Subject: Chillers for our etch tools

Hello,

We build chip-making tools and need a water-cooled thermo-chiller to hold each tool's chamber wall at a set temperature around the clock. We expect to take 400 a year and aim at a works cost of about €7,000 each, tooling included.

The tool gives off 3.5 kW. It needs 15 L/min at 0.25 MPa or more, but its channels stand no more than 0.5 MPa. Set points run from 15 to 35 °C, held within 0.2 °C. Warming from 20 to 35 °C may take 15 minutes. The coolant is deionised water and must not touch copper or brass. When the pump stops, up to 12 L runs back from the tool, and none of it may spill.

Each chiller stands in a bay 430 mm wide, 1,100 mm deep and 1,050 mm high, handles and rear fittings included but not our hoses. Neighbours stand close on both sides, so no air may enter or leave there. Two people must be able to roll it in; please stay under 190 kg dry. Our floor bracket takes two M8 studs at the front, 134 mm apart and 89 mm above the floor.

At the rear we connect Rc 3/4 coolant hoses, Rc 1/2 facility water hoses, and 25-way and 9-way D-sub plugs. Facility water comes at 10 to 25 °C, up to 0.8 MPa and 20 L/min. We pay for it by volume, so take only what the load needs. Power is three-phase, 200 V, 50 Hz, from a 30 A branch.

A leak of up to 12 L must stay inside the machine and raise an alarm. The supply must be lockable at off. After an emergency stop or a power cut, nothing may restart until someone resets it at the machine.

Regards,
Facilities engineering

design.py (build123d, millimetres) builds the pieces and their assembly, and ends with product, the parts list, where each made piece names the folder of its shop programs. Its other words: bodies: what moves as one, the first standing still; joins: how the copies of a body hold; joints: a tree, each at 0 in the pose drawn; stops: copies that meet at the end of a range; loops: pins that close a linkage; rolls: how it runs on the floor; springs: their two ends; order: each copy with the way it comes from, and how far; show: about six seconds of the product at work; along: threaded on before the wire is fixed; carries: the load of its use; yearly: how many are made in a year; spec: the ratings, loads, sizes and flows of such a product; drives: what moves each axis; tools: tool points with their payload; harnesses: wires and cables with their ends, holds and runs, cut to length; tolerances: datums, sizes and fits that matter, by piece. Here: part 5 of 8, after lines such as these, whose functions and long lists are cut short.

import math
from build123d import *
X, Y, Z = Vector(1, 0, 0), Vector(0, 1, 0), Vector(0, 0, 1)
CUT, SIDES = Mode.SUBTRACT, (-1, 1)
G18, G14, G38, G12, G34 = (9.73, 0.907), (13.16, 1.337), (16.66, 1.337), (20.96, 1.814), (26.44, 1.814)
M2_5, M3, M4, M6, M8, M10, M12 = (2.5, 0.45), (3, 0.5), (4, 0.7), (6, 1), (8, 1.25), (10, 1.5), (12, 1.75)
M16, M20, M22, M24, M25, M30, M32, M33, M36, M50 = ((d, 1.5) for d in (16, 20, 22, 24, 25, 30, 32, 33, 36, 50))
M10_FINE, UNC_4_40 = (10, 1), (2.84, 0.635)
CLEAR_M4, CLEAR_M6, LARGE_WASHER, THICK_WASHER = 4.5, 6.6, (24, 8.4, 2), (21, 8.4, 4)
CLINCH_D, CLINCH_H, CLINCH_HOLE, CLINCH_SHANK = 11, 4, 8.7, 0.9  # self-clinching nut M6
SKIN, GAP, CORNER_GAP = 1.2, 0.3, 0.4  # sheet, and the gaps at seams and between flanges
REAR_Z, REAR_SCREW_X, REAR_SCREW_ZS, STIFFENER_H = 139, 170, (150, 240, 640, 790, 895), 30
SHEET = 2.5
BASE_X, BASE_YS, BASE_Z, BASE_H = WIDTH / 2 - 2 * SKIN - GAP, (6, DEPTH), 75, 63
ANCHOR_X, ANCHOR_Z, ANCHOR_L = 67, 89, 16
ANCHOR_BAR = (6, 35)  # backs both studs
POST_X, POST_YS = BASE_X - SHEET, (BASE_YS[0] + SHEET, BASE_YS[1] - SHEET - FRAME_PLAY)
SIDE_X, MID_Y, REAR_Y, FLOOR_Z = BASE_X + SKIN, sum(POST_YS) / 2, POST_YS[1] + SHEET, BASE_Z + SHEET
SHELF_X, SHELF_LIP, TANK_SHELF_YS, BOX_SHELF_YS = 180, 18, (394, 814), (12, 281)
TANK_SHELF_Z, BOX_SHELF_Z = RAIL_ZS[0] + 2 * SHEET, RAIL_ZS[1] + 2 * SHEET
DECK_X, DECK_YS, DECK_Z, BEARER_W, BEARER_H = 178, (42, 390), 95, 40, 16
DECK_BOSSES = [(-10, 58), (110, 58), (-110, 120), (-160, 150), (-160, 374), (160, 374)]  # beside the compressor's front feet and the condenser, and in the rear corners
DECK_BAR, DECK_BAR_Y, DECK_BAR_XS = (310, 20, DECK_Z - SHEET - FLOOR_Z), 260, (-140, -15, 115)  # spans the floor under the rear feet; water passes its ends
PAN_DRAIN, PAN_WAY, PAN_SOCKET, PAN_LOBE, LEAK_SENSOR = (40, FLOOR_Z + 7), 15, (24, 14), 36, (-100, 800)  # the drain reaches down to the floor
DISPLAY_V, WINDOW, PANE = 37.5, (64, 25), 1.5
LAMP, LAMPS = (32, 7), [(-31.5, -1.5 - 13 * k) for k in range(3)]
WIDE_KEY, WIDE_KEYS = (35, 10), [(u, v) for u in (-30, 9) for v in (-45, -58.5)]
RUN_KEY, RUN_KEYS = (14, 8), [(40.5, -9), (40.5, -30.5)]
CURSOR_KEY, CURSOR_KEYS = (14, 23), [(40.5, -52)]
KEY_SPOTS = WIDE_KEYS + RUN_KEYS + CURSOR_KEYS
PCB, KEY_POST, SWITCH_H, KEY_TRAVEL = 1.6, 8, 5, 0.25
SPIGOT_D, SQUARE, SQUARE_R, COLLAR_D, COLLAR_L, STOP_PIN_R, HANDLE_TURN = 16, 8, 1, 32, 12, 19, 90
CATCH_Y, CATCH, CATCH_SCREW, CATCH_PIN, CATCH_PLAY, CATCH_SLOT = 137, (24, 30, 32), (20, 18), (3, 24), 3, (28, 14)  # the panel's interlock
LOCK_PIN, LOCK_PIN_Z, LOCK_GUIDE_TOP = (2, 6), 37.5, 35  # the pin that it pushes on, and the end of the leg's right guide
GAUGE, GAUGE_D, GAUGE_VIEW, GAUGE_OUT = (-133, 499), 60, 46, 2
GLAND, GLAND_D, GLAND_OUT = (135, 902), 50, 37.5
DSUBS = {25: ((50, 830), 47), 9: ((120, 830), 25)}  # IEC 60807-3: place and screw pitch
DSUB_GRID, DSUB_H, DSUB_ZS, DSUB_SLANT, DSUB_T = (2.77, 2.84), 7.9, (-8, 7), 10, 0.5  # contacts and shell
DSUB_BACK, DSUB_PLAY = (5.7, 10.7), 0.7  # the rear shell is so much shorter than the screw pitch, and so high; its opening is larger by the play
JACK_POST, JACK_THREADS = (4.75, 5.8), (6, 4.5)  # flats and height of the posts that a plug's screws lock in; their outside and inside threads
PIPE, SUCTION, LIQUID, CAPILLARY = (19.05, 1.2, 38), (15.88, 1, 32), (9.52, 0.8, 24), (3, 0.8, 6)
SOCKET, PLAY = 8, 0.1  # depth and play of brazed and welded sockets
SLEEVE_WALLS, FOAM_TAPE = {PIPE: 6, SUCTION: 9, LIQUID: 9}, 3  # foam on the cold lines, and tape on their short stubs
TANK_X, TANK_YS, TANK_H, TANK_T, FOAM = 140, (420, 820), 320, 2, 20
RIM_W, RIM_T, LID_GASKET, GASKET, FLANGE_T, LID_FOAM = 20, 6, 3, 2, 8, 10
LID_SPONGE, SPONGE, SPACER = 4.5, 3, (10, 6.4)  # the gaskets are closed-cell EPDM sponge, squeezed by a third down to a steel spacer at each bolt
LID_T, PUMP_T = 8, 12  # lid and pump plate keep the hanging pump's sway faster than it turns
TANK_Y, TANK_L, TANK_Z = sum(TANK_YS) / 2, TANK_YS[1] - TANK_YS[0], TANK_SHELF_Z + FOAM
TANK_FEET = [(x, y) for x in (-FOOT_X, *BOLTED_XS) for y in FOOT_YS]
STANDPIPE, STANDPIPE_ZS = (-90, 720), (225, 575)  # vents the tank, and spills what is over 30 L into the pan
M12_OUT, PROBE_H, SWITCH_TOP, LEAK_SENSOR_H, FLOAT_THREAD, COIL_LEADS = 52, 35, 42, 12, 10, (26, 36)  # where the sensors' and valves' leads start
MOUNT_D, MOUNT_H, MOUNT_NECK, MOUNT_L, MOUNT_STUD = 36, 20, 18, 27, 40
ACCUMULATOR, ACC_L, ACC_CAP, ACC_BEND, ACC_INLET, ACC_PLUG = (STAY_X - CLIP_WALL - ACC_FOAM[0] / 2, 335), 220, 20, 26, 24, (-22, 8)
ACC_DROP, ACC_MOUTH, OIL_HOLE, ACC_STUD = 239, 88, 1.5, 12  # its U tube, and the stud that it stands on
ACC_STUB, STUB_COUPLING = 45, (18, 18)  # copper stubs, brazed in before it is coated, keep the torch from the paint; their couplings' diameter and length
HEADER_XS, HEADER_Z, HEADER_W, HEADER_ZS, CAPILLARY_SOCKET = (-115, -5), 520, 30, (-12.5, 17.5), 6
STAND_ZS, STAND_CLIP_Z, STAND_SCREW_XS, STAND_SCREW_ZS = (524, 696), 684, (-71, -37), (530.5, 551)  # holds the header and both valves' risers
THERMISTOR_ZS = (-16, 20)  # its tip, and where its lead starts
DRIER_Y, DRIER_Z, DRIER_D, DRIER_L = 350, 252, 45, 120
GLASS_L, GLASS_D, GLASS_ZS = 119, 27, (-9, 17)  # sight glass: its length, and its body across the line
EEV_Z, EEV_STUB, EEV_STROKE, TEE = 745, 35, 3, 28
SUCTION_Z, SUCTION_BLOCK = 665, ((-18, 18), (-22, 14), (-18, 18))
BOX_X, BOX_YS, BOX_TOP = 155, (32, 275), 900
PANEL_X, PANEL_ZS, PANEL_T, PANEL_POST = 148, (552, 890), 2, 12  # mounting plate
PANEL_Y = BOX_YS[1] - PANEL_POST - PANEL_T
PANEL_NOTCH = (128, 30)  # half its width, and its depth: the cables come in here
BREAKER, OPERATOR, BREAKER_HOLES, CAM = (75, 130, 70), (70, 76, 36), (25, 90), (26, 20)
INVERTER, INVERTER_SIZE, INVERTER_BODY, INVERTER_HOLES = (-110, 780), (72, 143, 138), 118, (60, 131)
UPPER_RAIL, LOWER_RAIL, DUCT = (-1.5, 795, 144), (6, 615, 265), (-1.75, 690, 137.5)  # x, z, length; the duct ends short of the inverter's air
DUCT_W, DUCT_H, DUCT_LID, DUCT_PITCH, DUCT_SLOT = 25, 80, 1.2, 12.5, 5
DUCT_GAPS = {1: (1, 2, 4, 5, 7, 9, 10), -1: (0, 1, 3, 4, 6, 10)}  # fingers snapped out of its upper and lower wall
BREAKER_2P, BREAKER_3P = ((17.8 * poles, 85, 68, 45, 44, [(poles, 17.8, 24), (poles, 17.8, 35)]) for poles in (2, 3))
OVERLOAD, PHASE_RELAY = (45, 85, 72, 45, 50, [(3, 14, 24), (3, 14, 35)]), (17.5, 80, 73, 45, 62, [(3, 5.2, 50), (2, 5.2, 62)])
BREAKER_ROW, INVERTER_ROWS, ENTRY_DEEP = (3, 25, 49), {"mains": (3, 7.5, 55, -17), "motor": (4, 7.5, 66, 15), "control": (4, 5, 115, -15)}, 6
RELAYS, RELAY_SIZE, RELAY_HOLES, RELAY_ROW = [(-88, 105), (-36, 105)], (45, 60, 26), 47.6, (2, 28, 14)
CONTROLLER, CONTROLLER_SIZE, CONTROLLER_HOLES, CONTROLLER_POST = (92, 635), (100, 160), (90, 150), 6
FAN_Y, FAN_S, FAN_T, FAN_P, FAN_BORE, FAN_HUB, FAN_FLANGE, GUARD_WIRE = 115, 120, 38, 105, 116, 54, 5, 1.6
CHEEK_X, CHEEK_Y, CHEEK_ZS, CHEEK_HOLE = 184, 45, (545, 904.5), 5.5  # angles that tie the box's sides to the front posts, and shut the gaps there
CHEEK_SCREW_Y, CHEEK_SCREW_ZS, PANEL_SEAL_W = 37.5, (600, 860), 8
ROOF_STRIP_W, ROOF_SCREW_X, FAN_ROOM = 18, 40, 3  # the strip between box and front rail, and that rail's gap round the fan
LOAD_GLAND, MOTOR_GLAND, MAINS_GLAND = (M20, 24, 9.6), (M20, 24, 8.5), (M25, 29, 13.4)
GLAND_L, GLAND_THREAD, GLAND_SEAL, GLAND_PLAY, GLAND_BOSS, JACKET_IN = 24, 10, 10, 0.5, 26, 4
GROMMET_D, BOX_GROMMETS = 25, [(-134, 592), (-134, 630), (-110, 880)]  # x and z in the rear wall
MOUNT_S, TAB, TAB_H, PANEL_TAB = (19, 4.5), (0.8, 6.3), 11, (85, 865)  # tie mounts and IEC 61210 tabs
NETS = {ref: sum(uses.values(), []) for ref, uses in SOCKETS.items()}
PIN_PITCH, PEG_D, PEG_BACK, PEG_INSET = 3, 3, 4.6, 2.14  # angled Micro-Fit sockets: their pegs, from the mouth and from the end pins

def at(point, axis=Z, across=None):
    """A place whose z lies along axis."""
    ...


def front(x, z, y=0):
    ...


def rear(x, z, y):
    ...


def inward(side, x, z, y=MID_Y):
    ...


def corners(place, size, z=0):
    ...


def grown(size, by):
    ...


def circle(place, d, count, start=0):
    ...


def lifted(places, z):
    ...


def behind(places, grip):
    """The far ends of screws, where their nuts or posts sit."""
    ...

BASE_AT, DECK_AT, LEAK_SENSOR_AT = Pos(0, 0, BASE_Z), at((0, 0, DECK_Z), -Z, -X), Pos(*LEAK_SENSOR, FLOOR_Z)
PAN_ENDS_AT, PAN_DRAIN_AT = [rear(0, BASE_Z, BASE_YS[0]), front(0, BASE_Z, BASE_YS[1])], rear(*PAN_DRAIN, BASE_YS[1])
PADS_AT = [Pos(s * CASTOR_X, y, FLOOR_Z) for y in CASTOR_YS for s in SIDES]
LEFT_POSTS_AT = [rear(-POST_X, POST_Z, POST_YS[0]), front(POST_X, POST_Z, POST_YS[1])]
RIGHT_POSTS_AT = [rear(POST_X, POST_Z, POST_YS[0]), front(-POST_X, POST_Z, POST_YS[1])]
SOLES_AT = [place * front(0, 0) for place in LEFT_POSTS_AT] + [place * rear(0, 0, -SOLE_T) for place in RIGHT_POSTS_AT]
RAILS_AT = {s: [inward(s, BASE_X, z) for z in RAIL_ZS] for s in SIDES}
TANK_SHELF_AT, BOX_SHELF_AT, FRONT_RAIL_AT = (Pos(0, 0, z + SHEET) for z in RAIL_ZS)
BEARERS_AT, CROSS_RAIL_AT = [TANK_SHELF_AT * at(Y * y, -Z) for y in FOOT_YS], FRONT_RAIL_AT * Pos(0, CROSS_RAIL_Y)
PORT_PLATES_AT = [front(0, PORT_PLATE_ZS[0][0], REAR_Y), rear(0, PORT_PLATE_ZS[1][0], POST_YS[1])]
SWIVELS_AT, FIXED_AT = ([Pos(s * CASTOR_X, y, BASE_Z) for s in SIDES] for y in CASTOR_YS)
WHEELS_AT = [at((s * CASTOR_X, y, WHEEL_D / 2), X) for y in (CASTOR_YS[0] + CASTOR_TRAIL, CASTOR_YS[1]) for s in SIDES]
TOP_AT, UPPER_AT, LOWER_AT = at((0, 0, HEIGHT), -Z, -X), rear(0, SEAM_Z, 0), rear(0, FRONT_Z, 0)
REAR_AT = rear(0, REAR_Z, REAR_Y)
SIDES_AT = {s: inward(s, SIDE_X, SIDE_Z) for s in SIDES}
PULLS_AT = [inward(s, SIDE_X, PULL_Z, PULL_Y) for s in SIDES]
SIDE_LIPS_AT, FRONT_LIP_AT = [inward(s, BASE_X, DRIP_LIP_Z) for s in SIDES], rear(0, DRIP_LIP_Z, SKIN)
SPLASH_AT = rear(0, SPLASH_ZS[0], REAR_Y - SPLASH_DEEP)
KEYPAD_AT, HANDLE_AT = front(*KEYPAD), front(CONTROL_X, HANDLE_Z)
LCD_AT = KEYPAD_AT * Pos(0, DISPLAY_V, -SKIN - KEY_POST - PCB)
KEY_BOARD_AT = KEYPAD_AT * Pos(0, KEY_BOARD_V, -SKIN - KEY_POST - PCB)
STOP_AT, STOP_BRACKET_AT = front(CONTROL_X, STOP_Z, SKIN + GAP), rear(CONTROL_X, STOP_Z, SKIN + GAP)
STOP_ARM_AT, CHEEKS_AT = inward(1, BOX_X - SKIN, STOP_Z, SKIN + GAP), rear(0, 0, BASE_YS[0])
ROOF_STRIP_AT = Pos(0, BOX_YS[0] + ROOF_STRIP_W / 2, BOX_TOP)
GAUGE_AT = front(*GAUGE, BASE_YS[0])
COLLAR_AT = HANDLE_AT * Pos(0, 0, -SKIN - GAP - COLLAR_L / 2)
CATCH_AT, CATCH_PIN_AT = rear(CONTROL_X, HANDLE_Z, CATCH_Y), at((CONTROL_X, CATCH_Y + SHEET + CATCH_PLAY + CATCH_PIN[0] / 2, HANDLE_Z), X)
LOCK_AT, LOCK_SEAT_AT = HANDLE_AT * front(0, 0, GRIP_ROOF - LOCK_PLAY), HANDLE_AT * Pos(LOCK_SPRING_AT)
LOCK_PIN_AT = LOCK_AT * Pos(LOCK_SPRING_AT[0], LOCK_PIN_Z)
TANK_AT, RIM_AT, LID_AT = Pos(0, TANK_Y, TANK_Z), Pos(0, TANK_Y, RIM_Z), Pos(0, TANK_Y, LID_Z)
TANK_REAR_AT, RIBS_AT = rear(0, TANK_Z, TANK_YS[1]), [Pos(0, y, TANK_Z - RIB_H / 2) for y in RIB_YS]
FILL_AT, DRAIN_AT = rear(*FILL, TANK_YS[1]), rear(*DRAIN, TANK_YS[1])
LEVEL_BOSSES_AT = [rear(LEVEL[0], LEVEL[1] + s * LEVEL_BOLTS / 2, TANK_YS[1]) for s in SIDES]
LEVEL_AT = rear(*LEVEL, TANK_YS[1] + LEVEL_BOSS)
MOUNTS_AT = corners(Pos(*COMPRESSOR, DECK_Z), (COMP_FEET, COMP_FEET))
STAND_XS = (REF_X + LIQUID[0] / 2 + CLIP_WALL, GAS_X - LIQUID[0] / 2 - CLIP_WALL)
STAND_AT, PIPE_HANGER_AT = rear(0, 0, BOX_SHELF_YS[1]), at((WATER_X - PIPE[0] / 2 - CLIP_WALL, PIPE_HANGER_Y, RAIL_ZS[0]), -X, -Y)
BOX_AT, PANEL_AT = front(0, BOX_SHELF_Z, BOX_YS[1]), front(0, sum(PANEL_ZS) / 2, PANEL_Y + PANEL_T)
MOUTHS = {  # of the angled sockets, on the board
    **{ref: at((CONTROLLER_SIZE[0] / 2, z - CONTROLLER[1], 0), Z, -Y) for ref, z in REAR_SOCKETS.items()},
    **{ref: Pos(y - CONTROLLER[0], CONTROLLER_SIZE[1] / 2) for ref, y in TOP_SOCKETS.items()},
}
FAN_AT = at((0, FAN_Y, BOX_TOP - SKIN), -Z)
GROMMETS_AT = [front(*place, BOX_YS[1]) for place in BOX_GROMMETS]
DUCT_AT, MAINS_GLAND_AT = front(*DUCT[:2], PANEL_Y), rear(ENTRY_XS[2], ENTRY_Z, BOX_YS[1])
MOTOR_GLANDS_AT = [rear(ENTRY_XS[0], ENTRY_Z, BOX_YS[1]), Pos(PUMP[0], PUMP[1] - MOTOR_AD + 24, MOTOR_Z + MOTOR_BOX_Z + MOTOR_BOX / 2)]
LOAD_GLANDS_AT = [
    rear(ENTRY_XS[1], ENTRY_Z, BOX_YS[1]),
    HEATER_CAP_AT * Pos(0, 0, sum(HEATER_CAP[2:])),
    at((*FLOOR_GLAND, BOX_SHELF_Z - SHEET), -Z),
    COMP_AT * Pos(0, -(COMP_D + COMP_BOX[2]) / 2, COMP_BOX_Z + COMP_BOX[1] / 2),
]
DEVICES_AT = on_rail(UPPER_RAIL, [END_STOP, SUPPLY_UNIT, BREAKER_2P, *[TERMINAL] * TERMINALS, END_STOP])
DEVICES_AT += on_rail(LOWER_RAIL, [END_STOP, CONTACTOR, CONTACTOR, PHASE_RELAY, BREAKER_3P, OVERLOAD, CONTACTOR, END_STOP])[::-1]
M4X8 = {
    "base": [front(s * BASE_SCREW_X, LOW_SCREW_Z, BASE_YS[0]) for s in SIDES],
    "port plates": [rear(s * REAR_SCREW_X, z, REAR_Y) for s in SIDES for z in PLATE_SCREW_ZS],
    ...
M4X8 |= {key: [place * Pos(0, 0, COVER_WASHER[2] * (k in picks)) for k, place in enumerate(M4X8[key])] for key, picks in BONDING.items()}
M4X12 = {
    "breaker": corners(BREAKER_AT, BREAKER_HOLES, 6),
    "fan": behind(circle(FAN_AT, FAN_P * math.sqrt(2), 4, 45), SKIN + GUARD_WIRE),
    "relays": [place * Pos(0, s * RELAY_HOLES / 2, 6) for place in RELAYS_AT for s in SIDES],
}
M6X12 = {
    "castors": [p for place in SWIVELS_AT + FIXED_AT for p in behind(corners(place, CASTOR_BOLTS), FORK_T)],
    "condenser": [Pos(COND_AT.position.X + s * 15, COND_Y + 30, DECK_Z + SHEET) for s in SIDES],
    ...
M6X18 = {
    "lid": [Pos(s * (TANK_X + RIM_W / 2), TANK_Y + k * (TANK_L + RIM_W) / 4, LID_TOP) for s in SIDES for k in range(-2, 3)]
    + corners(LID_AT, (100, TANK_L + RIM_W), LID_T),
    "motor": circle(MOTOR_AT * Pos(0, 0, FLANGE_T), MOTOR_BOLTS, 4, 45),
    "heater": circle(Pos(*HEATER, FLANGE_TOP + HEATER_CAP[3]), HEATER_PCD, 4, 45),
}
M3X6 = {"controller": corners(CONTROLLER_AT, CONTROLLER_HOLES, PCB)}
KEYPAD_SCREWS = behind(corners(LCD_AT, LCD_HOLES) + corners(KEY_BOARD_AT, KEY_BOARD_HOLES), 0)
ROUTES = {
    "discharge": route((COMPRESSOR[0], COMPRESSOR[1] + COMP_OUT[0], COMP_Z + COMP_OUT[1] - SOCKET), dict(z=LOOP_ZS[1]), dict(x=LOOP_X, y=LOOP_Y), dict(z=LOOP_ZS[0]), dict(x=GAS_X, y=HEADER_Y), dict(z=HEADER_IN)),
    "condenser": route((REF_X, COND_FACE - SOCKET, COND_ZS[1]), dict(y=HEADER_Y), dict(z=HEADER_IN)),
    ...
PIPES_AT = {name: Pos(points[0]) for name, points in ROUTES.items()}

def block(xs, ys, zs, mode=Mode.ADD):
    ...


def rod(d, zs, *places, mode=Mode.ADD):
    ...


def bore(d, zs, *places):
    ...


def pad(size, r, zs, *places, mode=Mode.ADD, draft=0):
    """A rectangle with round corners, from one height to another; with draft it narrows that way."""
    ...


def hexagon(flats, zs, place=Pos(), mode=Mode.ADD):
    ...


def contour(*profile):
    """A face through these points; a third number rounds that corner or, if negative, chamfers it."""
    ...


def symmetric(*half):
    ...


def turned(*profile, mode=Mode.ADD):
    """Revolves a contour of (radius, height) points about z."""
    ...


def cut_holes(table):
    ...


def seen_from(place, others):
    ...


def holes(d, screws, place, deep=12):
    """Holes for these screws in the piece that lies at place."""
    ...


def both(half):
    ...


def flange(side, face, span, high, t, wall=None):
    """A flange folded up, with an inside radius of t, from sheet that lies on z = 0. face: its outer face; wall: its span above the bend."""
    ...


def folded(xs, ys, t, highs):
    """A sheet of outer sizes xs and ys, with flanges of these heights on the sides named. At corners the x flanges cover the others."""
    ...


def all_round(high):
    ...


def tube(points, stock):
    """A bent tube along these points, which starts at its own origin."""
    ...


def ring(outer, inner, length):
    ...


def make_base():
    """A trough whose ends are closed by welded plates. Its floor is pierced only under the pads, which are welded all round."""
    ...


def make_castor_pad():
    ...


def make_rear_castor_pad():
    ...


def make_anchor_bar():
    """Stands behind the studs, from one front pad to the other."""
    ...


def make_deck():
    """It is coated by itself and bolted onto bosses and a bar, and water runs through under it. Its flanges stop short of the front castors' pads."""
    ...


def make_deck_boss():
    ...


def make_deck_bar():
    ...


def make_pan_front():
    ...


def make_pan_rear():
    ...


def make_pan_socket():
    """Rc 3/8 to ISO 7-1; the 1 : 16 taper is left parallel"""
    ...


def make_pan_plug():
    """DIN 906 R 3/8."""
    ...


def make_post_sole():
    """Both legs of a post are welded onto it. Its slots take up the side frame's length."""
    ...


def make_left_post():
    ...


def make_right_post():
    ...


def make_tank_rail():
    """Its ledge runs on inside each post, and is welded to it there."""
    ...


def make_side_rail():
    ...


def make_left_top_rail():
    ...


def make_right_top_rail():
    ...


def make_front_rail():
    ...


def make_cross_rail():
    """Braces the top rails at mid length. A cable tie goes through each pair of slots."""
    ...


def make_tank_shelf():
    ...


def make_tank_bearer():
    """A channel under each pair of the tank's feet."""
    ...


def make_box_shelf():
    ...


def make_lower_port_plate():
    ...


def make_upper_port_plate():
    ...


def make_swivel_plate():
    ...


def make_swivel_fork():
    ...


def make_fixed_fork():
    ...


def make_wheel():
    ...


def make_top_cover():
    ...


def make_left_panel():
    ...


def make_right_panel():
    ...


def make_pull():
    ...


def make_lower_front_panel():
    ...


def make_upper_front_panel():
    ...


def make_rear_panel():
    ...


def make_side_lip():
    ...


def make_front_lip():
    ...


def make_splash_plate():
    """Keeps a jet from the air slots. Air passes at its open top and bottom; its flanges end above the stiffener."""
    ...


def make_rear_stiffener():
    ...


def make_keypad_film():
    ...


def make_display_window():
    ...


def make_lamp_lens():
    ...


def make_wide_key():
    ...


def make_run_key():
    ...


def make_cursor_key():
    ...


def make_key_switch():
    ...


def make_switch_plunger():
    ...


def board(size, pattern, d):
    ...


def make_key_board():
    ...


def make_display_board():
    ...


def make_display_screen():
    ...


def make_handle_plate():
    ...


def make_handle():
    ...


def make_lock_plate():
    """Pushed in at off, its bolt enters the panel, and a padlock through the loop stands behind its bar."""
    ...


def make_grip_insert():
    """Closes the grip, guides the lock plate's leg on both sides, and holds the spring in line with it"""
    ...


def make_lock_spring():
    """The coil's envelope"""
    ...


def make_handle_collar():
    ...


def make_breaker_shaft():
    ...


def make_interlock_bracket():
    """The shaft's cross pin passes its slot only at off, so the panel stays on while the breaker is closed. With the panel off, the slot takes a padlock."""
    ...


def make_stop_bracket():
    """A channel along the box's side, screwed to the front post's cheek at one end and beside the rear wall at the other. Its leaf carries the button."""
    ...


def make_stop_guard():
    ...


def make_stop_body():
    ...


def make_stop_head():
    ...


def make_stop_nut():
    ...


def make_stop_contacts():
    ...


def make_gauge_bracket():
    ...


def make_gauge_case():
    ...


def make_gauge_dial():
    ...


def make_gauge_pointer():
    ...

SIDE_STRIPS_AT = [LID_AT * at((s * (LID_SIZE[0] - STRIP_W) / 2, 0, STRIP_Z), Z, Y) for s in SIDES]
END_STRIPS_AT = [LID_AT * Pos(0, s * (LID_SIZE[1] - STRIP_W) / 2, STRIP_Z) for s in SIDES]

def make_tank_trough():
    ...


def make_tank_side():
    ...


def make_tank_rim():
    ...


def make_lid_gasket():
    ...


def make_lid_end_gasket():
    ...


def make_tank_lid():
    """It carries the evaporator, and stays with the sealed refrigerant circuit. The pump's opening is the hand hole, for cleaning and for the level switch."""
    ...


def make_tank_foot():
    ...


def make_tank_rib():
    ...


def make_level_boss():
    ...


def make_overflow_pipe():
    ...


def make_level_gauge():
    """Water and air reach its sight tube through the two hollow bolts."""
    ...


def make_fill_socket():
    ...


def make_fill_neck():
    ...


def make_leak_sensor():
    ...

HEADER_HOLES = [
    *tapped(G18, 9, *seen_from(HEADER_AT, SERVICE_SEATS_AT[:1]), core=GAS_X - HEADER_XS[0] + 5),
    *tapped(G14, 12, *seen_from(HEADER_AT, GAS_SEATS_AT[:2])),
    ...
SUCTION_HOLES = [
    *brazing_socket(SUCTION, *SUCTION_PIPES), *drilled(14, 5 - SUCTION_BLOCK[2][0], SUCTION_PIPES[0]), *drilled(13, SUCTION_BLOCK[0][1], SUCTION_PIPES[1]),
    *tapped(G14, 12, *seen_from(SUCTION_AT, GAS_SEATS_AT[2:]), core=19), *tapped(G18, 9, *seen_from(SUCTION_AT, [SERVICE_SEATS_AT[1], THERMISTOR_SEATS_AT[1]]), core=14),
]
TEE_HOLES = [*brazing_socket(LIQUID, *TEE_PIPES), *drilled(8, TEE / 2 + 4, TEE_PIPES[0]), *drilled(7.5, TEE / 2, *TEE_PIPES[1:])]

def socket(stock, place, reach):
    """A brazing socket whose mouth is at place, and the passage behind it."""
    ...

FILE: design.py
def make_accumulator_tube():
    """Draws gas from under the top; the small hole in its bend returns oil."""
    bend = -ACC_DROP
    with BuildPart() as pipe:
        with BuildLine(Plane.YZ) as path:
            Line((0, 0), (0, bend))
            ThreePointArc((0, bend), (ACC_BEND, bend - ACC_BEND), (2 * ACC_BEND, bend))
            Line((2 * ACC_BEND, bend), (2 * ACC_BEND, -ACC_MOUTH))
        with BuildSketch():
            Circle(SUCTION[0] / 2)
            Circle(SUCTION[0] / 2 - SUCTION[1], mode=CUT)
        sweep(path=path.wire())
        bore(OIL_HOLE, (0, SUCTION[0]), at((0, ACC_BEND, bend - ACC_BEND), X))
    return pipe.part


def make_accumulator_stub():
    return ring(SUCTION[0], SUCTION[0] - 2 * SUCTION[1], SOCKET + ACC_STUB)


def make_stub_coupling():
    d, length = STUB_COUPLING
    with BuildPart() as coupling:
        add(ring(d, SUCTION[0] - 2 * SUCTION[1], length))
        bore(SUCTION[0] + PLAY, (0, SOCKET), Pos(), Pos(0, 0, length - SOCKET))
    return coupling.part


def make_stub_sleeve():
    """Foam tape over a stub and its coupling."""
    thin, thick, top = (SUCTION[0] + PLAY) / 2, (STUB_COUPLING[0] + PLAY) / 2, STUB_COUPLING[1] - SOCKET
    with BuildPart() as tape:
        turned((thin, -ACC_STUB), (thin + FOAM_TAPE, -ACC_STUB), (thick + FOAM_TAPE, -SOCKET), (thick + FOAM_TAPE, top), (thick, top), (thick, -SOCKET), (thin, -SOCKET))
    return tape.part


def make_discharge_header():
    with BuildPart() as header:
        block(HEADER_XS, both(HEADER_W / 2), HEADER_ZS)
        cut_holes(HEADER_HOLES)
    return header.part


def make_suction_header():
    with BuildPart() as header:
        block(*SUCTION_BLOCK)
        cut_holes(SUCTION_HOLES)
    return header.part


def make_injection_tee():
    with BuildPart() as tee:
        Box(TEE, TEE, TEE)
        cut_holes(TEE_HOLES)
    return tee.part


def make_valve_stand():
    (right, left), ears = (-x for x in STAND_XS), (2 * STAND_CLIP_Z - STAND_ZS[1], STAND_ZS[1])
    with BuildPart() as stand:
        block((left + 2 * SHEET, right - 2 * SHEET), STAND_ZS, (0, SHEET))
        block((left, right), (STAND_ZS[0], STAND_SCREW_ZS[1] + 9), (0, SHEET))
        flange("+x", right, ears, DRIER_Y - BOX_SHELF_YS[1] - 7, SHEET)
        flange("-x", left, ears, 44, SHEET)
        holes(CLEAR_M4, M4X8["stand"] + M4X8["header"], STAND_AT)
        holes(CLINCH_HOLE, M6X12["riser clips"], STAND_AT)
    return stand.part


def make_filter_drier():
    r = DRIER_D / 2
    with BuildPart() as drier:
        turned((0, 0), (6, 0), (6, 18), (r, 20, 10), (r, DRIER_L - 20, 10), (6, DRIER_L - 18), (6, DRIER_L), (0, DRIER_L))
        for place in (at((0, 0, 0), -Z), Pos(0, 0, DRIER_L)):
            socket(LIQUID, place, DRIER_L)
    return drier.part


def make_sight_glass():
    """Its tail goes into the drier; its window looks along x."""
    window = at(Z * GLASS_L / 2, X)
    with BuildPart() as body:
        rod(LIQUID[0], (0, GLASS_L))
        rod(12, (GLASS_L - SOCKET - 3, GLASS_L))
        rod(GLASS_D, GLASS_ZS, window)
        bore(GLASS_D - 12, (-5, GLASS_ZS[1]), window)
        bore(GLASS_D - 6, (GLASS_ZS[1] - 7, GLASS_ZS[1]), window)
        socket(LIQUID, Pos(0, 0, GLASS_L), GLASS_L)
    return body.part


def make_sight_pane():
    with BuildPart() as glass:
        rod(GLASS_D - 6, (GLASS_ZS[1] - 7, GLASS_ZS[1] - 1), at(Z * GLASS_L / 2, X))
    return glass.part


def make_fusible_plug():
    """Its solder core melts in a fire and lets the charge out."""
    with BuildPart() as plug:
        rod(G18[0], (-8, 0))
        hexagon(14, (0, 8))
        bore(4, (5, 8))
    return plug.part


def make_expansion_valve():
    with BuildPart() as valve:
        turned((0, -EEV_STUB), (6, -EEV_STUB), (6, -15), (10, -15), (10, 22), (8.5, 22), (8.5, 56, 3), (0, 56))
        rod(12, (0, EEV_STUB), at((0, 0, 0), Y))
        socket(LIQUID, at((0, 0, -EEV_STUB), -Z), EEV_STUB - 8)
        socket(LIQUID, at((0, EEV_STUB, 0), Y), EEV_STUB)
        for d, zs in ((3, (-8, -5)), (10, both(5)), (4.1, (5, 24)), (15.2, (24, 51))):  # seat, chamber, guide, rotor can
            bore(d, zs)
    return valve.part


def make_valve_needle():
    """With its magnet rotor, half open."""
    with BuildPart() as needle:
        turned((0, -7.9), (2, -1.9), (2, 27), (7.5, 27), (7.5, 48), (0, 48))
    return needle.part


def make_valve_coil():
    with BuildPart() as coil:
        rod(36, (22, 50))
        block((-COIL_LEADS[0], 0), both(9), (COIL_LEADS[1] - 8, COIL_LEADS[1] + 8))
        bore(17, (22, 50))
    return coil.part


def make_pressure_switch():
    with BuildPart() as switch:
        rod(G14[0], (-11, 0))
        hexagon(17, (0, 8))
        turned((0, 8), (13, 8, 2), (13, 20), (10, 22), (10, SWITCH_TOP), (0, SWITCH_TOP))
    return switch.part


def make_thermistor():
    """Its tip stands in the gas."""
    with BuildPart() as probe:
        rod(3, (THERMISTOR_ZS[0], 0))
        rod(G18[0], (-8, 0))
        hexagon(14, (0, 6))
        rod(7, (6, THERMISTOR_ZS[1]))
    return probe.part


def make_service_port():
    """1/4 flare, 7/16-20, with its core and cap."""
    with BuildPart() as port:
        rod(G18[0], (-8, 12))
        hexagon(14, (0, 6))
        hexagon(13, (12, 24))
    return port.part


def make_discharge_line():
    return tube(ROUTES["discharge"], LIQUID)


def make_condenser_line():
    return tube(ROUTES["condenser"], LIQUID)


def make_liquid_line():
    return tube(ROUTES["liquid"], LIQUID)


def make_liquid_riser():
    return tube(ROUTES["liquid riser"], LIQUID)


def make_hot_gas_riser():
    return tube(ROUTES["gas riser"], LIQUID)


def make_expansion_line():
    return tube(ROUTES["expansion"], LIQUID)


def make_hot_gas_line():
    return tube(ROUTES["hot gas"], LIQUID)


def make_evaporator_inlet():
    return tube(ROUTES["evaporator in"], LIQUID)


def make_evaporator_outlet():
    return tube(ROUTES["evaporator out"], SUCTION)


def make_suction_line():
    return tube(ROUTES["suction"], SUCTION)


def make_intake_line():
    return tube(ROUTES["intake"], SUCTION)


def make_pilot_capillary():
    return tube(ROUTES["pilot"], CAPILLARY)


def make_gauge_capillary():
    return tube(ROUTES["gauge"], CAPILLARY)


# ---------------------------------------------------------------- electrics


def make_electrical_box():
    with BuildPart() as box:
        folded(both(BOX_X), (0, BOX_TOP - BOX_SHELF_Z), SKIN, all_round(BOX_YS[1] - BOX_YS[0]))
        holes(CLEAR_M4, M4X8["box"] + M4X8["box sides"] + M4X8["box roof"] + M4X8["stop"] + M4X8["stop arm"] + M4X8["interlock"] + M4X12["fan"] + M4X12["relays"], BOX_AT)
        holes(7.1, M4X8["panel"], BOX_AT, 20)  # for clinch standoffs
        holes(4.2, M3X6["controller"], BOX_AT, 20)
        bore(GROMMET_D, (0, SKIN), *seen_from(BOX_AT, GROMMETS_AT))
        holes(FAN_BORE, [FAN_AT], BOX_AT)
        holes(CLEAR_M6, M6X12["box earth"] + M6X12["floor earth"], BOX_AT)
        holes(M20[0] + GLAND_PLAY, LOAD_GLANDS_AT + MOTOR_GLANDS_AT, BOX_AT)
        holes(M25[0] + GLAND_PLAY, [MAINS_GLAND_AT], BOX_AT)
    return box.part


def cheek(side):
    """With both cheeks and the roof strip round the box's mouth, the fan draws only through the front slots."""
    with BuildPart() as angle:
        folded(sorted((-side * BOX_X, -side * CHEEK_X)), CHEEK_ZS, SHEET, {"+x" if side > 0 else "-x": CHEEK_Y - BASE_YS[0]})
        holes(CHEEK_HOLE, M4X8["cheeks"], CHEEKS_AT)
        holes(M4[0], M4X8["box sides"] + M4X8["stop arm"], CHEEKS_AT)
    return angle.part


def make_left_cheek():
    return cheek(-1)


def make_right_cheek():
    return cheek(1)


def make_panel_seal():
    """As the upper front panel squeezes it."""
    with BuildPart() as strip:
        block(both(PANEL_SEAL_W / 2), (SKIN, BASE_YS[0]), CHEEK_ZS)
    return strip.part


def make_roof_strip():
    high = FRONT_RAIL_AT.position.Z - BOX_TOP
    with BuildPart() as strip:
        block(both(BOX_X), both(ROOF_STRIP_W / 2), (0, high))
        holes(M4[0], M4X8["box roof"], ROOF_STRIP_AT)
    return strip.part


def make_mounting_plate():
    high, (low, upper) = PANEL_ZS[1] - PANEL_ZS[0], (place.position for place in seen_from(PANEL_AT, GROMMETS_AT[:2]))
    with BuildPart() as plate:
        pad((2 * PANEL_X, high), 3, (0, PANEL_T))
        pad([2 * v for v in PANEL_NOTCH], 5, (0, PANEL_T), Pos(0, high / 2), mode=CUT)
        pad((2 * (PANEL_X + low.X) + GROMMET_D, upper.Y - low.Y + GROMMET_D + 10), 5, (0, PANEL_T), Pos(-PANEL_X, (low.Y + upper.Y) / 2), mode=CUT)
        holes(CLEAR_M4, M4X8["panel"], PANEL_AT)
        holes(M4[0], M4X8["rails"] + M4X8["inverter"] + M4X12["breaker"], PANEL_AT)
    return plate.part


def din_rail(x, z, length):
    """EN 60715, 35 x 7.5."""
    with BuildPart() as rail:
        block(both(length / 2), both(13.5), (0, 7.5))
        block(both(length / 2), both(17.5), (6.5, 7.5))
        block(both(length / 2), both(12.5), (1, 7.5), CUT)
        holes(CLEAR_M4, M4X8["rails"], front(x, z, PANEL_Y))
    return rail.part


def make_upper_din_rail():
    return din_rail(*UPPER_RAIL)


def make_lower_din_rail():
    return din_rail(*LOWER_RAIL)


def make_wire_duct():
    length, half = both(DUCT[2] / 2), DUCT_W / 2
    with BuildPart() as duct:
        block(length, both(half), (0, DUCT_H))
        block(length, both(half - 1.5), (1, DUCT_H), CUT)
        for s in SIDES:  # grooves for the cover's barbs
            block(length, (s * (half - 0.6), s * half), (DUCT_H - 4, DUCT_H - 2), CUT)
            for k in DUCT_GAPS[s]:
                block([length[0] + (k + n) * DUCT_PITCH for n in (0, 1)], (0, s * half), (6, DUCT_H), CUT)
        with Locations((0, 0, DUCT_H / 2 + 6)), GridLocations(DUCT_PITCH, 1, round(DUCT[2] / DUCT_PITCH) - 1, 1):
            Box(DUCT_SLOT, DUCT_W, DUCT_H, mode=CUT)
        holes(CLEAR_M4, M4X8["rails"], DUCT_AT)
    return duct.part


def make_duct_cover():
    half = DUCT_W / 2
    with BuildPart() as cover:
        with BuildSketch(Plane.YZ):
            Polygon((0, 0), (half, 0), (half, -2), (half - 0.5, -2), (half, -4), (half + DUCT_LID, -4), (half + DUCT_LID, DUCT_LID), (0, DUCT_LID), align=None)
            mirror(about=Plane.YZ)
        extrude(amount=DUCT[2] / 2, both=True)
    return cover.part


def entries(row, y):
    """The mouths of a row of wire entries, in a device's upper or lower face."""
    poles, pitch, deep, x = (*row, 0)[:4]
    return [at((x + (k - (poles - 1) / 2) * pitch, y, deep), math.copysign(1, y) * Y) for k in range(poles)]


def cage_terminals(rows, y, d, face):
    """Finger-safe terminals: the entries, and the wells of their screws in this face."""
    for row in rows:
        bore(d, (-ENTRY_DEEP, 0), *entries(row, y))
    for row in rows[:1]:
        bore(d + 0.5, (face - 2, face), *(Pos(mouth.position.X, y - math.copysign(d, y)) for mouth in entries(row, y)))


def make_rail_device(size):
    wide, high, deep, nose, shoulder, rows = size
    with BuildPart() as case:
        block(both(wide / 2), both(high / 2), (0, shoulder + 5.5))
        block(both(wide / 2), both(nose / 2), (0, deep + 5.5))
        block(both(wide), both(16), (0, 5.5), CUT)
        block(both(wide), both(17.6), (4.3, 5.5), CUT)  # its lips take the rail's flanges
        for y in both(high / 2):
            cage_terminals(rows, y, min([6, *(pitch - 2 for _, pitch, _ in rows)]), shoulder + 5.5)
        if size in (BREAKER_2P, BREAKER_3P):  # the poles' joined toggle
            pad((wide - 6, 6), 1, (deep + 5.5, deep + 13), Pos(0, -6))
        if size is OVERLOAD:  # its knob, and the dial that sets the current
            rod(26, (deep + 5.5, deep + 8), Pos(5, 0))
            pad((6, 26), 2, (deep + 8, deep + 18), Pos(5, 0))
            rod(9, (deep + 5.5, deep + 7), Pos(-15, 10))
    return case.part


def make_main_breaker():
    top = BREAKER[2] + OPERATOR[2]
    with BuildPart() as case:
        pad(BREAKER, 2, (0, BREAKER[2]))
        pad(OPERATOR, 5, (BREAKER[2], top))
        bore(CAM[0] + 0.2, (top - CAM[1], top - 3))
        bore(CAM[0] - 5.8, (top - 3, top))
        bore(CLEAR_M4, (0, 6), *corners(Pos(), BREAKER_HOLES))
        bore(9, (6, top), *corners(Pos(), BREAKER_HOLES))
        for y in both(BREAKER[1] / 2):
            cage_terminals([BREAKER_ROW], y, 8, BREAKER[2])
    return case.part


def make_breaker_cam():
    with BuildPart() as cam:
        rod(CAM[0], (0, CAM[1] - 3.1))
        rod(CAM[0] - 6, (0, CAM[1] + 4))
        block(both(SQUARE / 2 + PLAY), both(SQUARE / 2 + PLAY), (4, CAM[1] + 4), CUT)
    return cam.part


def make_inverter_sink():
    wide, high, _ = INVERTER_SIZE
    with BuildPart() as sink:
        block(both(wide / 2), both(high / 2), (0, 3))
        block(both(wide / 2), both(INVERTER_BODY / 2), (3, 48))
        with Locations((0, 0, 25)), GridLocations(9, 1, 7, 1):
            Box(5, high, 39, mode=CUT)
        bore(5, (0, 3), *corners(Pos(), INVERTER_HOLES))
    return sink.part


def make_inverter_housing():
    wide, _, deep = INVERTER_SIZE
    with BuildPart() as housing:
        pad((wide, INVERTER_BODY), 3, (48, deep - 2))
        pad((58, 46), 2, (deep - 2, deep), Pos(0, 26))
        for row in INVERTER_ROWS.values():
            bore(0.6 * row[1], (-ENTRY_DEEP, 0), *entries(row, -INVERTER_BODY / 2))
    return housing.part


def make_solid_state_relay():
    """Load terminals toward +y, control toward -y."""
    ends = [Pos(0, s * RELAY_HOLES / 2) for s in SIDES]
    with BuildPart() as relay:
        pad(RELAY_SIZE, 2, (0, RELAY_SIZE[2]))
        pad((11, 14), 2, (6, RELAY_SIZE[2]), *ends, mode=CUT)
        bore(CLEAR_M4, (0, 6), *ends)
        for y in both(RELAY_SIZE[1] / 2):
            cage_terminals([RELAY_ROW], y, 6, RELAY_SIZE[2])
    return relay.part


def make_controller_board():
    with BuildPart() as controller:
        add(board(CONTROLLER_SIZE, CONTROLLER_HOLES, 3.2))
        for ref, mouth in MOUTHS.items():
            pairs = math.ceil(len(NETS[ref]) / 2)
            pegs = both((pairs - 1) * PIN_PITCH / 2 - PEG_INSET) if pairs > 3 else [0]
            bore(PEG_D, (0, PCB), *(mouth * Pos(x, -PEG_BACK) for x in pegs))
    return controller.part


def make_fan_frame():
    with BuildPart() as frame:
        for z in (0, FAN_T - FAN_FLANGE):
            pad((FAN_S, FAN_S), 4, (z, z + FAN_FLANGE))
        rod(FAN_S - 0.4, (0, FAN_T))
        bore(FAN_BORE, (0, FAN_T))
        rod(FAN_HUB, (0, 3))
        pad((FAN_BORE + 2, 4), 0.5, (0, 3), Pos(), Rot(0, 0, 90))
        rod(8, (3, 16))
        bore(4.3, (0, FAN_T), *corners(Pos(), (FAN_P, FAN_P)))
    return frame.part


def make_fan_rotor():
    with BuildPart() as rotor:
        with Locations(*(place * Rot(35, 0, 0) for place in circle(Pos(0, 0, 21), 82, 5))):
            Box(46, 38, 1.4)
        rod(FAN_BORE - 3, (3.4, FAN_T), mode=Mode.INTERSECT)
        rod(FAN_HUB, (3.4, FAN_T - 0.5))
        bore(8.1, (3.4, 16))
    return rotor.part


def make_finger_guard():
    """Wire rings welded on two crossed struts with eyes."""
    eyes = corners(Pos(), (FAN_P, FAN_P))
    with BuildPart() as guard:
        pad((FAN_P * math.sqrt(2), GUARD_WIRE), 0.5, (0, GUARD_WIRE), Rot(0, 0, 45), Rot(0, 0, -45))
        rod(8, (0, GUARD_WIRE), *eyes)
        bore(CLEAR_M4, (0, GUARD_WIRE), *eyes)
        with Locations((0, 0, 1.3 * GUARD_WIRE)):
            for k in range(1, 9):
                Torus(k * FAN_BORE / 16, GUARD_WIRE / 2)
    return guard.part


def make_grommet(hole, t, wall):
    r = hole / 2
    with BuildPart() as grommet:
        turned((r - wall, -2), (r + wall, -2, 1), (r + wall, 0), (r, 0), (r, t), (r + wall, t), (r + wall, t + 2, 1), (r - wall, t + 2))
    return grommet.part


def make_gland(size):
    """EN 62444, with its seal drawn down on the cable."""
    (d, _), flats, cable = size
    with BuildPart() as gland:
        turned((0, -GLAND_THREAD), (d / 2, -GLAND_THREAD), (d / 2, GLAND_L, 3), (0, GLAND_L))
        hexagon(flats, (0, 4))
        hexagon(flats, (8, GLAND_L - 5))
        bore(d - 6, (-GLAND_THREAD, GLAND_L - GLAND_SEAL))
        bore(cable, (0, GLAND_L))
    return gland.part


def make_tie_mount():
    side, high = MOUNT_S
    with BuildPart() as mount:
        pad((side, side), 1.5, (0, 1.5))
        block(both(4), both(3), (1.5, high))
        block(both(2.2), both(3), (1.5, high - 1.3), CUT)
    return mount.part


def make_earth_tab():
    with BuildPart() as tab:
        rod(TAB[1] + 2, (0, 1))
        block(both(TAB[0] / 2), both(TAB[1] / 2), (1, TAB_H))
    return tab.part


def make_power_gland():
    r = GLAND_D / 2
    with BuildPart() as gland:
        rod(M32[0], (-12, 14))
        hexagon(42, (0, 7))
        turned((0, 12), (r, 12), (r, GLAND_OUT - 7), (r - 1, GLAND_OUT - 6), (r, GLAND_OUT - 5), (r, GLAND_OUT, 1), (0, GLAND_OUT))
        bore(21, (-12, GLAND_OUT - GLAND_SEAL))
        bore(MAINS_GLAND[2], (0, GLAND_OUT))
    return gland.part


def socket_body(pins, inset, mode=Mode.ADD):
    """The D of the mating face, and the box behind the flange, whose lip keeps the insert in."""
    pitch, high = DSUBS[pins][1], DSUB_H / 2 - inset
    wide, slant = (pitch - 9.2) / 2 - inset, high * math.tan(math.radians(DSUB_SLANT))
    extrude(contour(*symmetric((wide - slant, -high, 2.5 - inset), (wide + slant, high, 2.5 - inset))), DSUB_ZS[1], dir=Z, mode=mode)
    back = pitch - DSUB_BACK[0], DSUB_BACK[1]
    pad(grown(back, -2 * inset), 2 - inset, (DSUB_ZS[0] + inset, 0), mode=mode)
    pad(grown(back, -5 * inset), 2 - inset, (DSUB_ZS[0], 0), mode=mode)


def make_signal_socket(pins):
    pitch = DSUBS[pins][1]
    with BuildPart() as shell:
        pad((pitch + 6, 12.5), 1, (0, 1))
        socket_body(pins, 0)
        socket_body(pins, DSUB_T, CUT)
        bore(3.1, (0, 1), *(Pos(x, 0) for x in both(pitch / 2)))
    return shell.part


def socket_pins(pins):
    """In the order of their numbers, the longer row first."""
    return [Pos(((count - 1) / 2 - k) * DSUB_GRID[0], s * DSUB_GRID[1] / 2) for count, s in ((pins // 2 + 1, 1), (pins // 2, -1)) for k in range(count)]


def make_socket_insert(pins):
    with BuildPart() as insert:
        socket_body(pins, DSUB_T)
        bore(1.1, (0, DSUB_ZS[1]), *socket_pins(pins))
    return insert.part


def make_jack_post():
    (flats, high), (stud, deep) = JACK_POST, JACK_THREADS
    with BuildPart() as post:
        rod(M3[0], (-stud, 0))
        hexagon(flats, (0, high))
        bore(UNC_4_40[0], (high - deep, high))
    return post.part


# ---------------------------------------------------------------- standard parts


def make_pan_screw(d, length):
    """ISO 7045."""
    head, high = {2.5: (5, 2.1), 3: (5.6, 2.4), 4: (8, 3.1)}[d]
    with BuildPart() as screw:
        turned((0, -length), (d / 2, -length), (d / 2, 0), (head / 2, 0), (head / 2, high, 0.55 * high), (0, high))
        for size in ((d, d / 5), (d / 5, d)):
            block(both(size[0] / 2), both(size[1] / 2), (high / 2, high), CUT)
    return screw.part


def make_countersunk_screw():
    """ISO 10642 M4 x 12."""
    with BuildPart() as screw:
        turned((0, -12), (2, -12), (2, -2.48), (4.48, 0), (0, 0))
        hexagon(2.5, (-1.8, 0), mode=CUT)
    return screw.part


def make_bolt(length):
    """ISO 4017 M6."""
    with BuildPart() as bolt:
        rod(6, (-length, 0))
        hexagon(10, (0, 4))
    return bolt.part


def make_tie_bolt():
    """ISO 4762 M6 x 100."""
    with BuildPart() as bolt:
        rod(6, (-100, 0))
        rod(10, (0, 6))
        hexagon(5, (2.7, 6), mode=CUT)
    return bolt.part


def make_set_screw(d, length):
    with BuildPart() as screw:
        rod(d, (-length, 0))
        hexagon(d / 2, (-2.3, 0), mode=CUT)
    return screw.part


def make_nut(d, flats, high):
    with BuildPart() as nut:
        hexagon(flats, (0, high))
        bore(d, (0, high))
    return nut.part


def make_lock_nut():
    """ISO 7040 M8."""
    with BuildPart() as nut:
        hexagon(13, (0, 6.8))
        rod(12, (6.8, 9.2))
        bore(8, (0, 9.2))
    return nut.part


def make_clinch_nut():
    with BuildPart() as nut:
        rod(CLINCH_D, (0, CLINCH_H))
        rod(CLINCH_HOLE, (-CLINCH_SHANK, 0))
        bore(M6[0], (-CLINCH_SHANK, CLINCH_H))
    return nut.part


def make_toothed_washer(outer, inner, t):
    """DIN 6797 A, drawn down flat."""
    with BuildPart() as washer:
        add(ring(outer, inner, t))
        with PolarLocations(outer / 2, 8):
            Box(2.4, 1.8, 2 * t, mode=CUT)
    return washer.part


def make_weld_stud(length):
    """ISO 13918 PT M8."""
    with BuildPart() as stud:
        rod(9, (0, 1))
        rod(8, (1, length))
    return stud.part


def make_weld_standoff():
    with BuildPart() as standoff:
        rod(5, (0, KEY_POST))
        rod(8, (KEY_POST - 1, KEY_POST))
        bore(M2_5[0], (0, KEY_POST - 1))
    return standoff.part


def make_spring_pin(d, length):
    """ISO 8752."""
    with BuildPart() as pin:
        add(ring(d, 0.6 * d, length))
        block(both(0.2), (0, d), (0, length), CUT)
    return pin.part


def make_o_ring():
    with BuildPart() as seal:
        Torus(3.5, 0.75)
    return seal.part


def placed(piece, places):
    return [place * piece for place in (sum(places.values(), []) if isinstance(places, dict) else places)]


def on_keypad(spots, z=0):
    return [KEYPAD_AT * Pos(*spot, z) for spot in spots]


def rail_devices(size):
    return placed(make_rail_device(size), [place for device, place in DEVICES_AT if device is size])


if __name__ == "__main__":
    assembly = Compound(children=[
        BASE_AT * make_base(),  # Base-1
        PAN_ENDS_AT[0] * make_pan_front(),  # Pan front-1
        PAN_ENDS_AT[1] * make_pan_rear(),  # Pan rear-1
        PAN_DRAIN_AT * make_pan_socket(),  # Pan socket-1
        PAN_DRAIN_AT * Pos(0, 0, PAN_SOCKET[1]) * make_pan_plug(),  # Pan plug-1
        *placed(make_castor_pad(), PADS_AT[:2]),  # Castor pad
        *placed(make_rear_castor_pad(), PADS_AT[2:]),  # Rear castor pad
        Pos(0, POST_YS[0] + ANCHOR_BAR[0] / 2, FLOOR_Z + ANCHOR_BAR[1] / 2) * make_anchor_bar(),  # Anchor bar-1
        DECK_AT * make_deck(),  # Deck-1
        *placed(make_deck_boss(), [Pos(*spot, FLOOR_Z) for spot in DECK_BOSSES]),  # Deck boss
        Pos(0, DECK_BAR_Y, FLOOR_Z + DECK_BAR[2] / 2) * make_deck_bar(),  # Deck bar-1
        *placed(make_weld_stud(ANCHOR_L), [front(x, ANCHOR_Z, BASE_YS[0]) for x in both(ANCHOR_X)]),  # Weld stud
        Pos(*ACCUMULATOR, DECK_Z) * make_weld_stud(ACC_STUD),  # Accumulator stud-1
        *placed(make_weld_stud(MOUNT_STUD), MOUNTS_AT),  # Mount stud
        *placed(make_swivel_plate(), SWIVELS_AT),  # Swivel castor plate
        *placed(make_swivel_fork(), SWIVELS_AT),  # Swivel castor fork
        *placed(make_wheel(), WHEELS_AT[:2]),  # Swivel castor wheel

        *placed(make_fixed_fork(), FIXED_AT),  # Fixed castor fork
        *placed(make_wheel(), WHEELS_AT[2:]),  # Fixed castor wheel
        LEAK_SENSOR_AT * make_leak_sensor(),  # Leak sensor-1
        *placed(make_post_sole(), SOLES_AT),  # Post sole
        *placed(make_left_post(), LEFT_POSTS_AT),  # Left post
        *placed(make_right_post(), RIGHT_POSTS_AT),  # Right post
        *placed(make_tank_rail(), [RAILS_AT[s][0] for s in SIDES]),  # Tank rail
        *placed(make_side_rail(), [RAILS_AT[s][1] for s in SIDES]),  # Side rail
        RAILS_AT[-1][2] * make_left_top_rail(),  # Left top rail-1
        RAILS_AT[1][2] * make_right_top_rail(),  # Right top rail-1
        FRONT_RAIL_AT * make_front_rail(),  # Front rail-1
        CROSS_RAIL_AT * make_cross_rail(),  # Cross rail-1
        TANK_SHELF_AT * make_tank_shelf(),  # Tank shelf-1
        *placed(make_tank_bearer(), BEARERS_AT),  # Tank bearer
        BOX_SHELF_AT * make_box_shelf(),  # Box shelf-1
        PORT_PLATES_AT[0] * make_lower_port_plate(),  # Lower port plate-1
        PORT_PLATES_AT[1] * make_upper_port_plate(),  # Upper port plate-1

        TOP_AT * make_top_cover(),  # Top cover-1
        SIDES_AT[-1] * make_left_panel(),  # Left panel-1
        SIDES_AT[1] * make_right_panel(),  # Right panel-1
        *placed(make_pull(), PULLS_AT),  # Pull
        LOWER_AT * make_lower_front_panel(),  # Lower front panel-1
        UPPER_AT * make_upper_front_panel(),  # Upper front panel-1
        REAR_AT * make_rear_panel(),  # Rear panel-1
        rear(0, REAR_SCREW_ZS[2], POST_YS[1]) * make_rear_stiffener(),  # Rear stiffener-1
        SPLASH_AT * make_splash_plate(),  # Splash plate-1
        *placed(make_side_lip(), SIDE_LIPS_AT),  # Side lip
        FRONT_LIP_AT * make_front_lip(),  # Front lip-1

        KEYPAD_AT * make_keypad_film(),  # Keypad film-1
        KEYPAD_AT * Pos(0, DISPLAY_V, -SKIN) * make_display_window(),  # Display window-1
        *placed(make_lamp_lens(), on_keypad(LAMPS, -SKIN)),  # Lamp lens
        *placed(make_wide_key(), on_keypad(WIDE_KEYS)),  # Wide key
        *placed(make_run_key(), on_keypad(RUN_KEYS)),  # Run key
        *placed(make_cursor_key(), on_keypad(CURSOR_KEYS)),  # Cursor key
        *placed(make_key_switch(), on_keypad(KEY_SPOTS, -SKIN - KEY_POST)),  # Key switch
        *placed(make_switch_plunger(), on_keypad(KEY_SPOTS, -SKIN - KEY_POST)),  # Switch plunger
        KEY_BOARD_AT * make_key_board(),  # Key board-1
        LCD_AT * make_display_board(),  # Display board-1
        LCD_AT * make_display_screen(),  # Display screen-1
        *placed(make_weld_standoff(), behind(KEYPAD_SCREWS, PCB)),  # Weld standoff
        HANDLE_AT * make_handle_plate(),  # Handle plate-1
        HANDLE_AT * make_handle(),  # Handle-1
        HANDLE_AT * make_grip_insert(),  # Grip insert-1
        LOCK_AT * make_lock_plate(),  # Lock plate-1
        LOCK_PIN_AT * make_spring_pin(*LOCK_PIN),  # Lock pin-1
        LOCK_SEAT_AT * make_lock_spring(),  # Lock spring-1
        COLLAR_AT * make_handle_collar(),  # Handle collar-1
        COLLAR_AT * at(-X * COLLAR_D / 2, -X) * make_set_screw(4, 12),  # Set screw M4-1
        HANDLE_AT * make_breaker_shaft(),  # Breaker shaft-1
        CATCH_PIN_AT * Pos(0, 0, -CATCH_PIN[1] / 2) * make_spring_pin(*CATCH_PIN),  # Interlock pin-1
        CATCH_AT * make_interlock_bracket(),  # Interlock bracket-1
        STOP_ARM_AT * make_stop_bracket(),  # Stop bracket-1
        STOP_AT * make_stop_guard(),  # Stop guard-1
        STOP_AT * make_stop_body(),  # Emergency stop body-1
        STOP_AT * make_stop_head(),  # Emergency stop head-1
        STOP_BRACKET_AT * Pos(0, 0, SHEET) * make_stop_nut(),  # Emergency stop nut-1
        STOP_AT * make_stop_contacts(),  # Emergency stop contacts-1
        GAUGE_AT * make_gauge_bracket(),  # Gauge bracket-1
        GAUGE_AT * make_gauge_case(),  # Gauge case-1
        GAUGE_AT * make_gauge_dial(),  # Gauge dial-1
        GAUGE_AT * make_gauge_pointer(),  # Gauge pointer-1
        rear(*GAUGE, POST_YS[0]) * ring(55, M50[0], 6),  # Gauge nut-1

        TANK_AT * make_tank_trough(),  # Tank trough-1
        *placed(make_tank_side(), [inward(s, TANK_X, TANK_Z, TANK_Y) for s in SIDES]),  # Tank side
        RIM_AT * make_tank_rim(),  # Tank rim-1
        *placed(make_tank_foot(), [Pos(*foot, TANK_SHELF_Z) for foot in TANK_FEET]),  # Tank foot
        *placed(make_tank_rib(), RIBS_AT),  # Tank rib
        *placed(make_lid_gasket(), SIDE_STRIPS_AT),  # Lid gasket
        *placed(make_lid_end_gasket(), END_STRIPS_AT),  # Lid end gasket
        *placed(ring(*SPACER, LID_GASKET), lifted(M6X18["lid"], -LID_T - LID_GASKET)),  # Lid spacer
        LID_AT * make_tank_lid(),  # Tank lid-1
        Pos(*STANDPIPE, STANDPIPE_ZS[0]) * make_overflow_pipe(),  # Overflow pipe-1
        *placed(make_level_boss(), LEVEL_BOSSES_AT),  # Level boss
        LEVEL_AT * make_level_gauge(),  # Level gauge-1
        FILL_AT * make_fill_socket(),  # Fill socket-1
        PIPES_AT["fill"] * make_fill_neck(),  # Fill neck-1
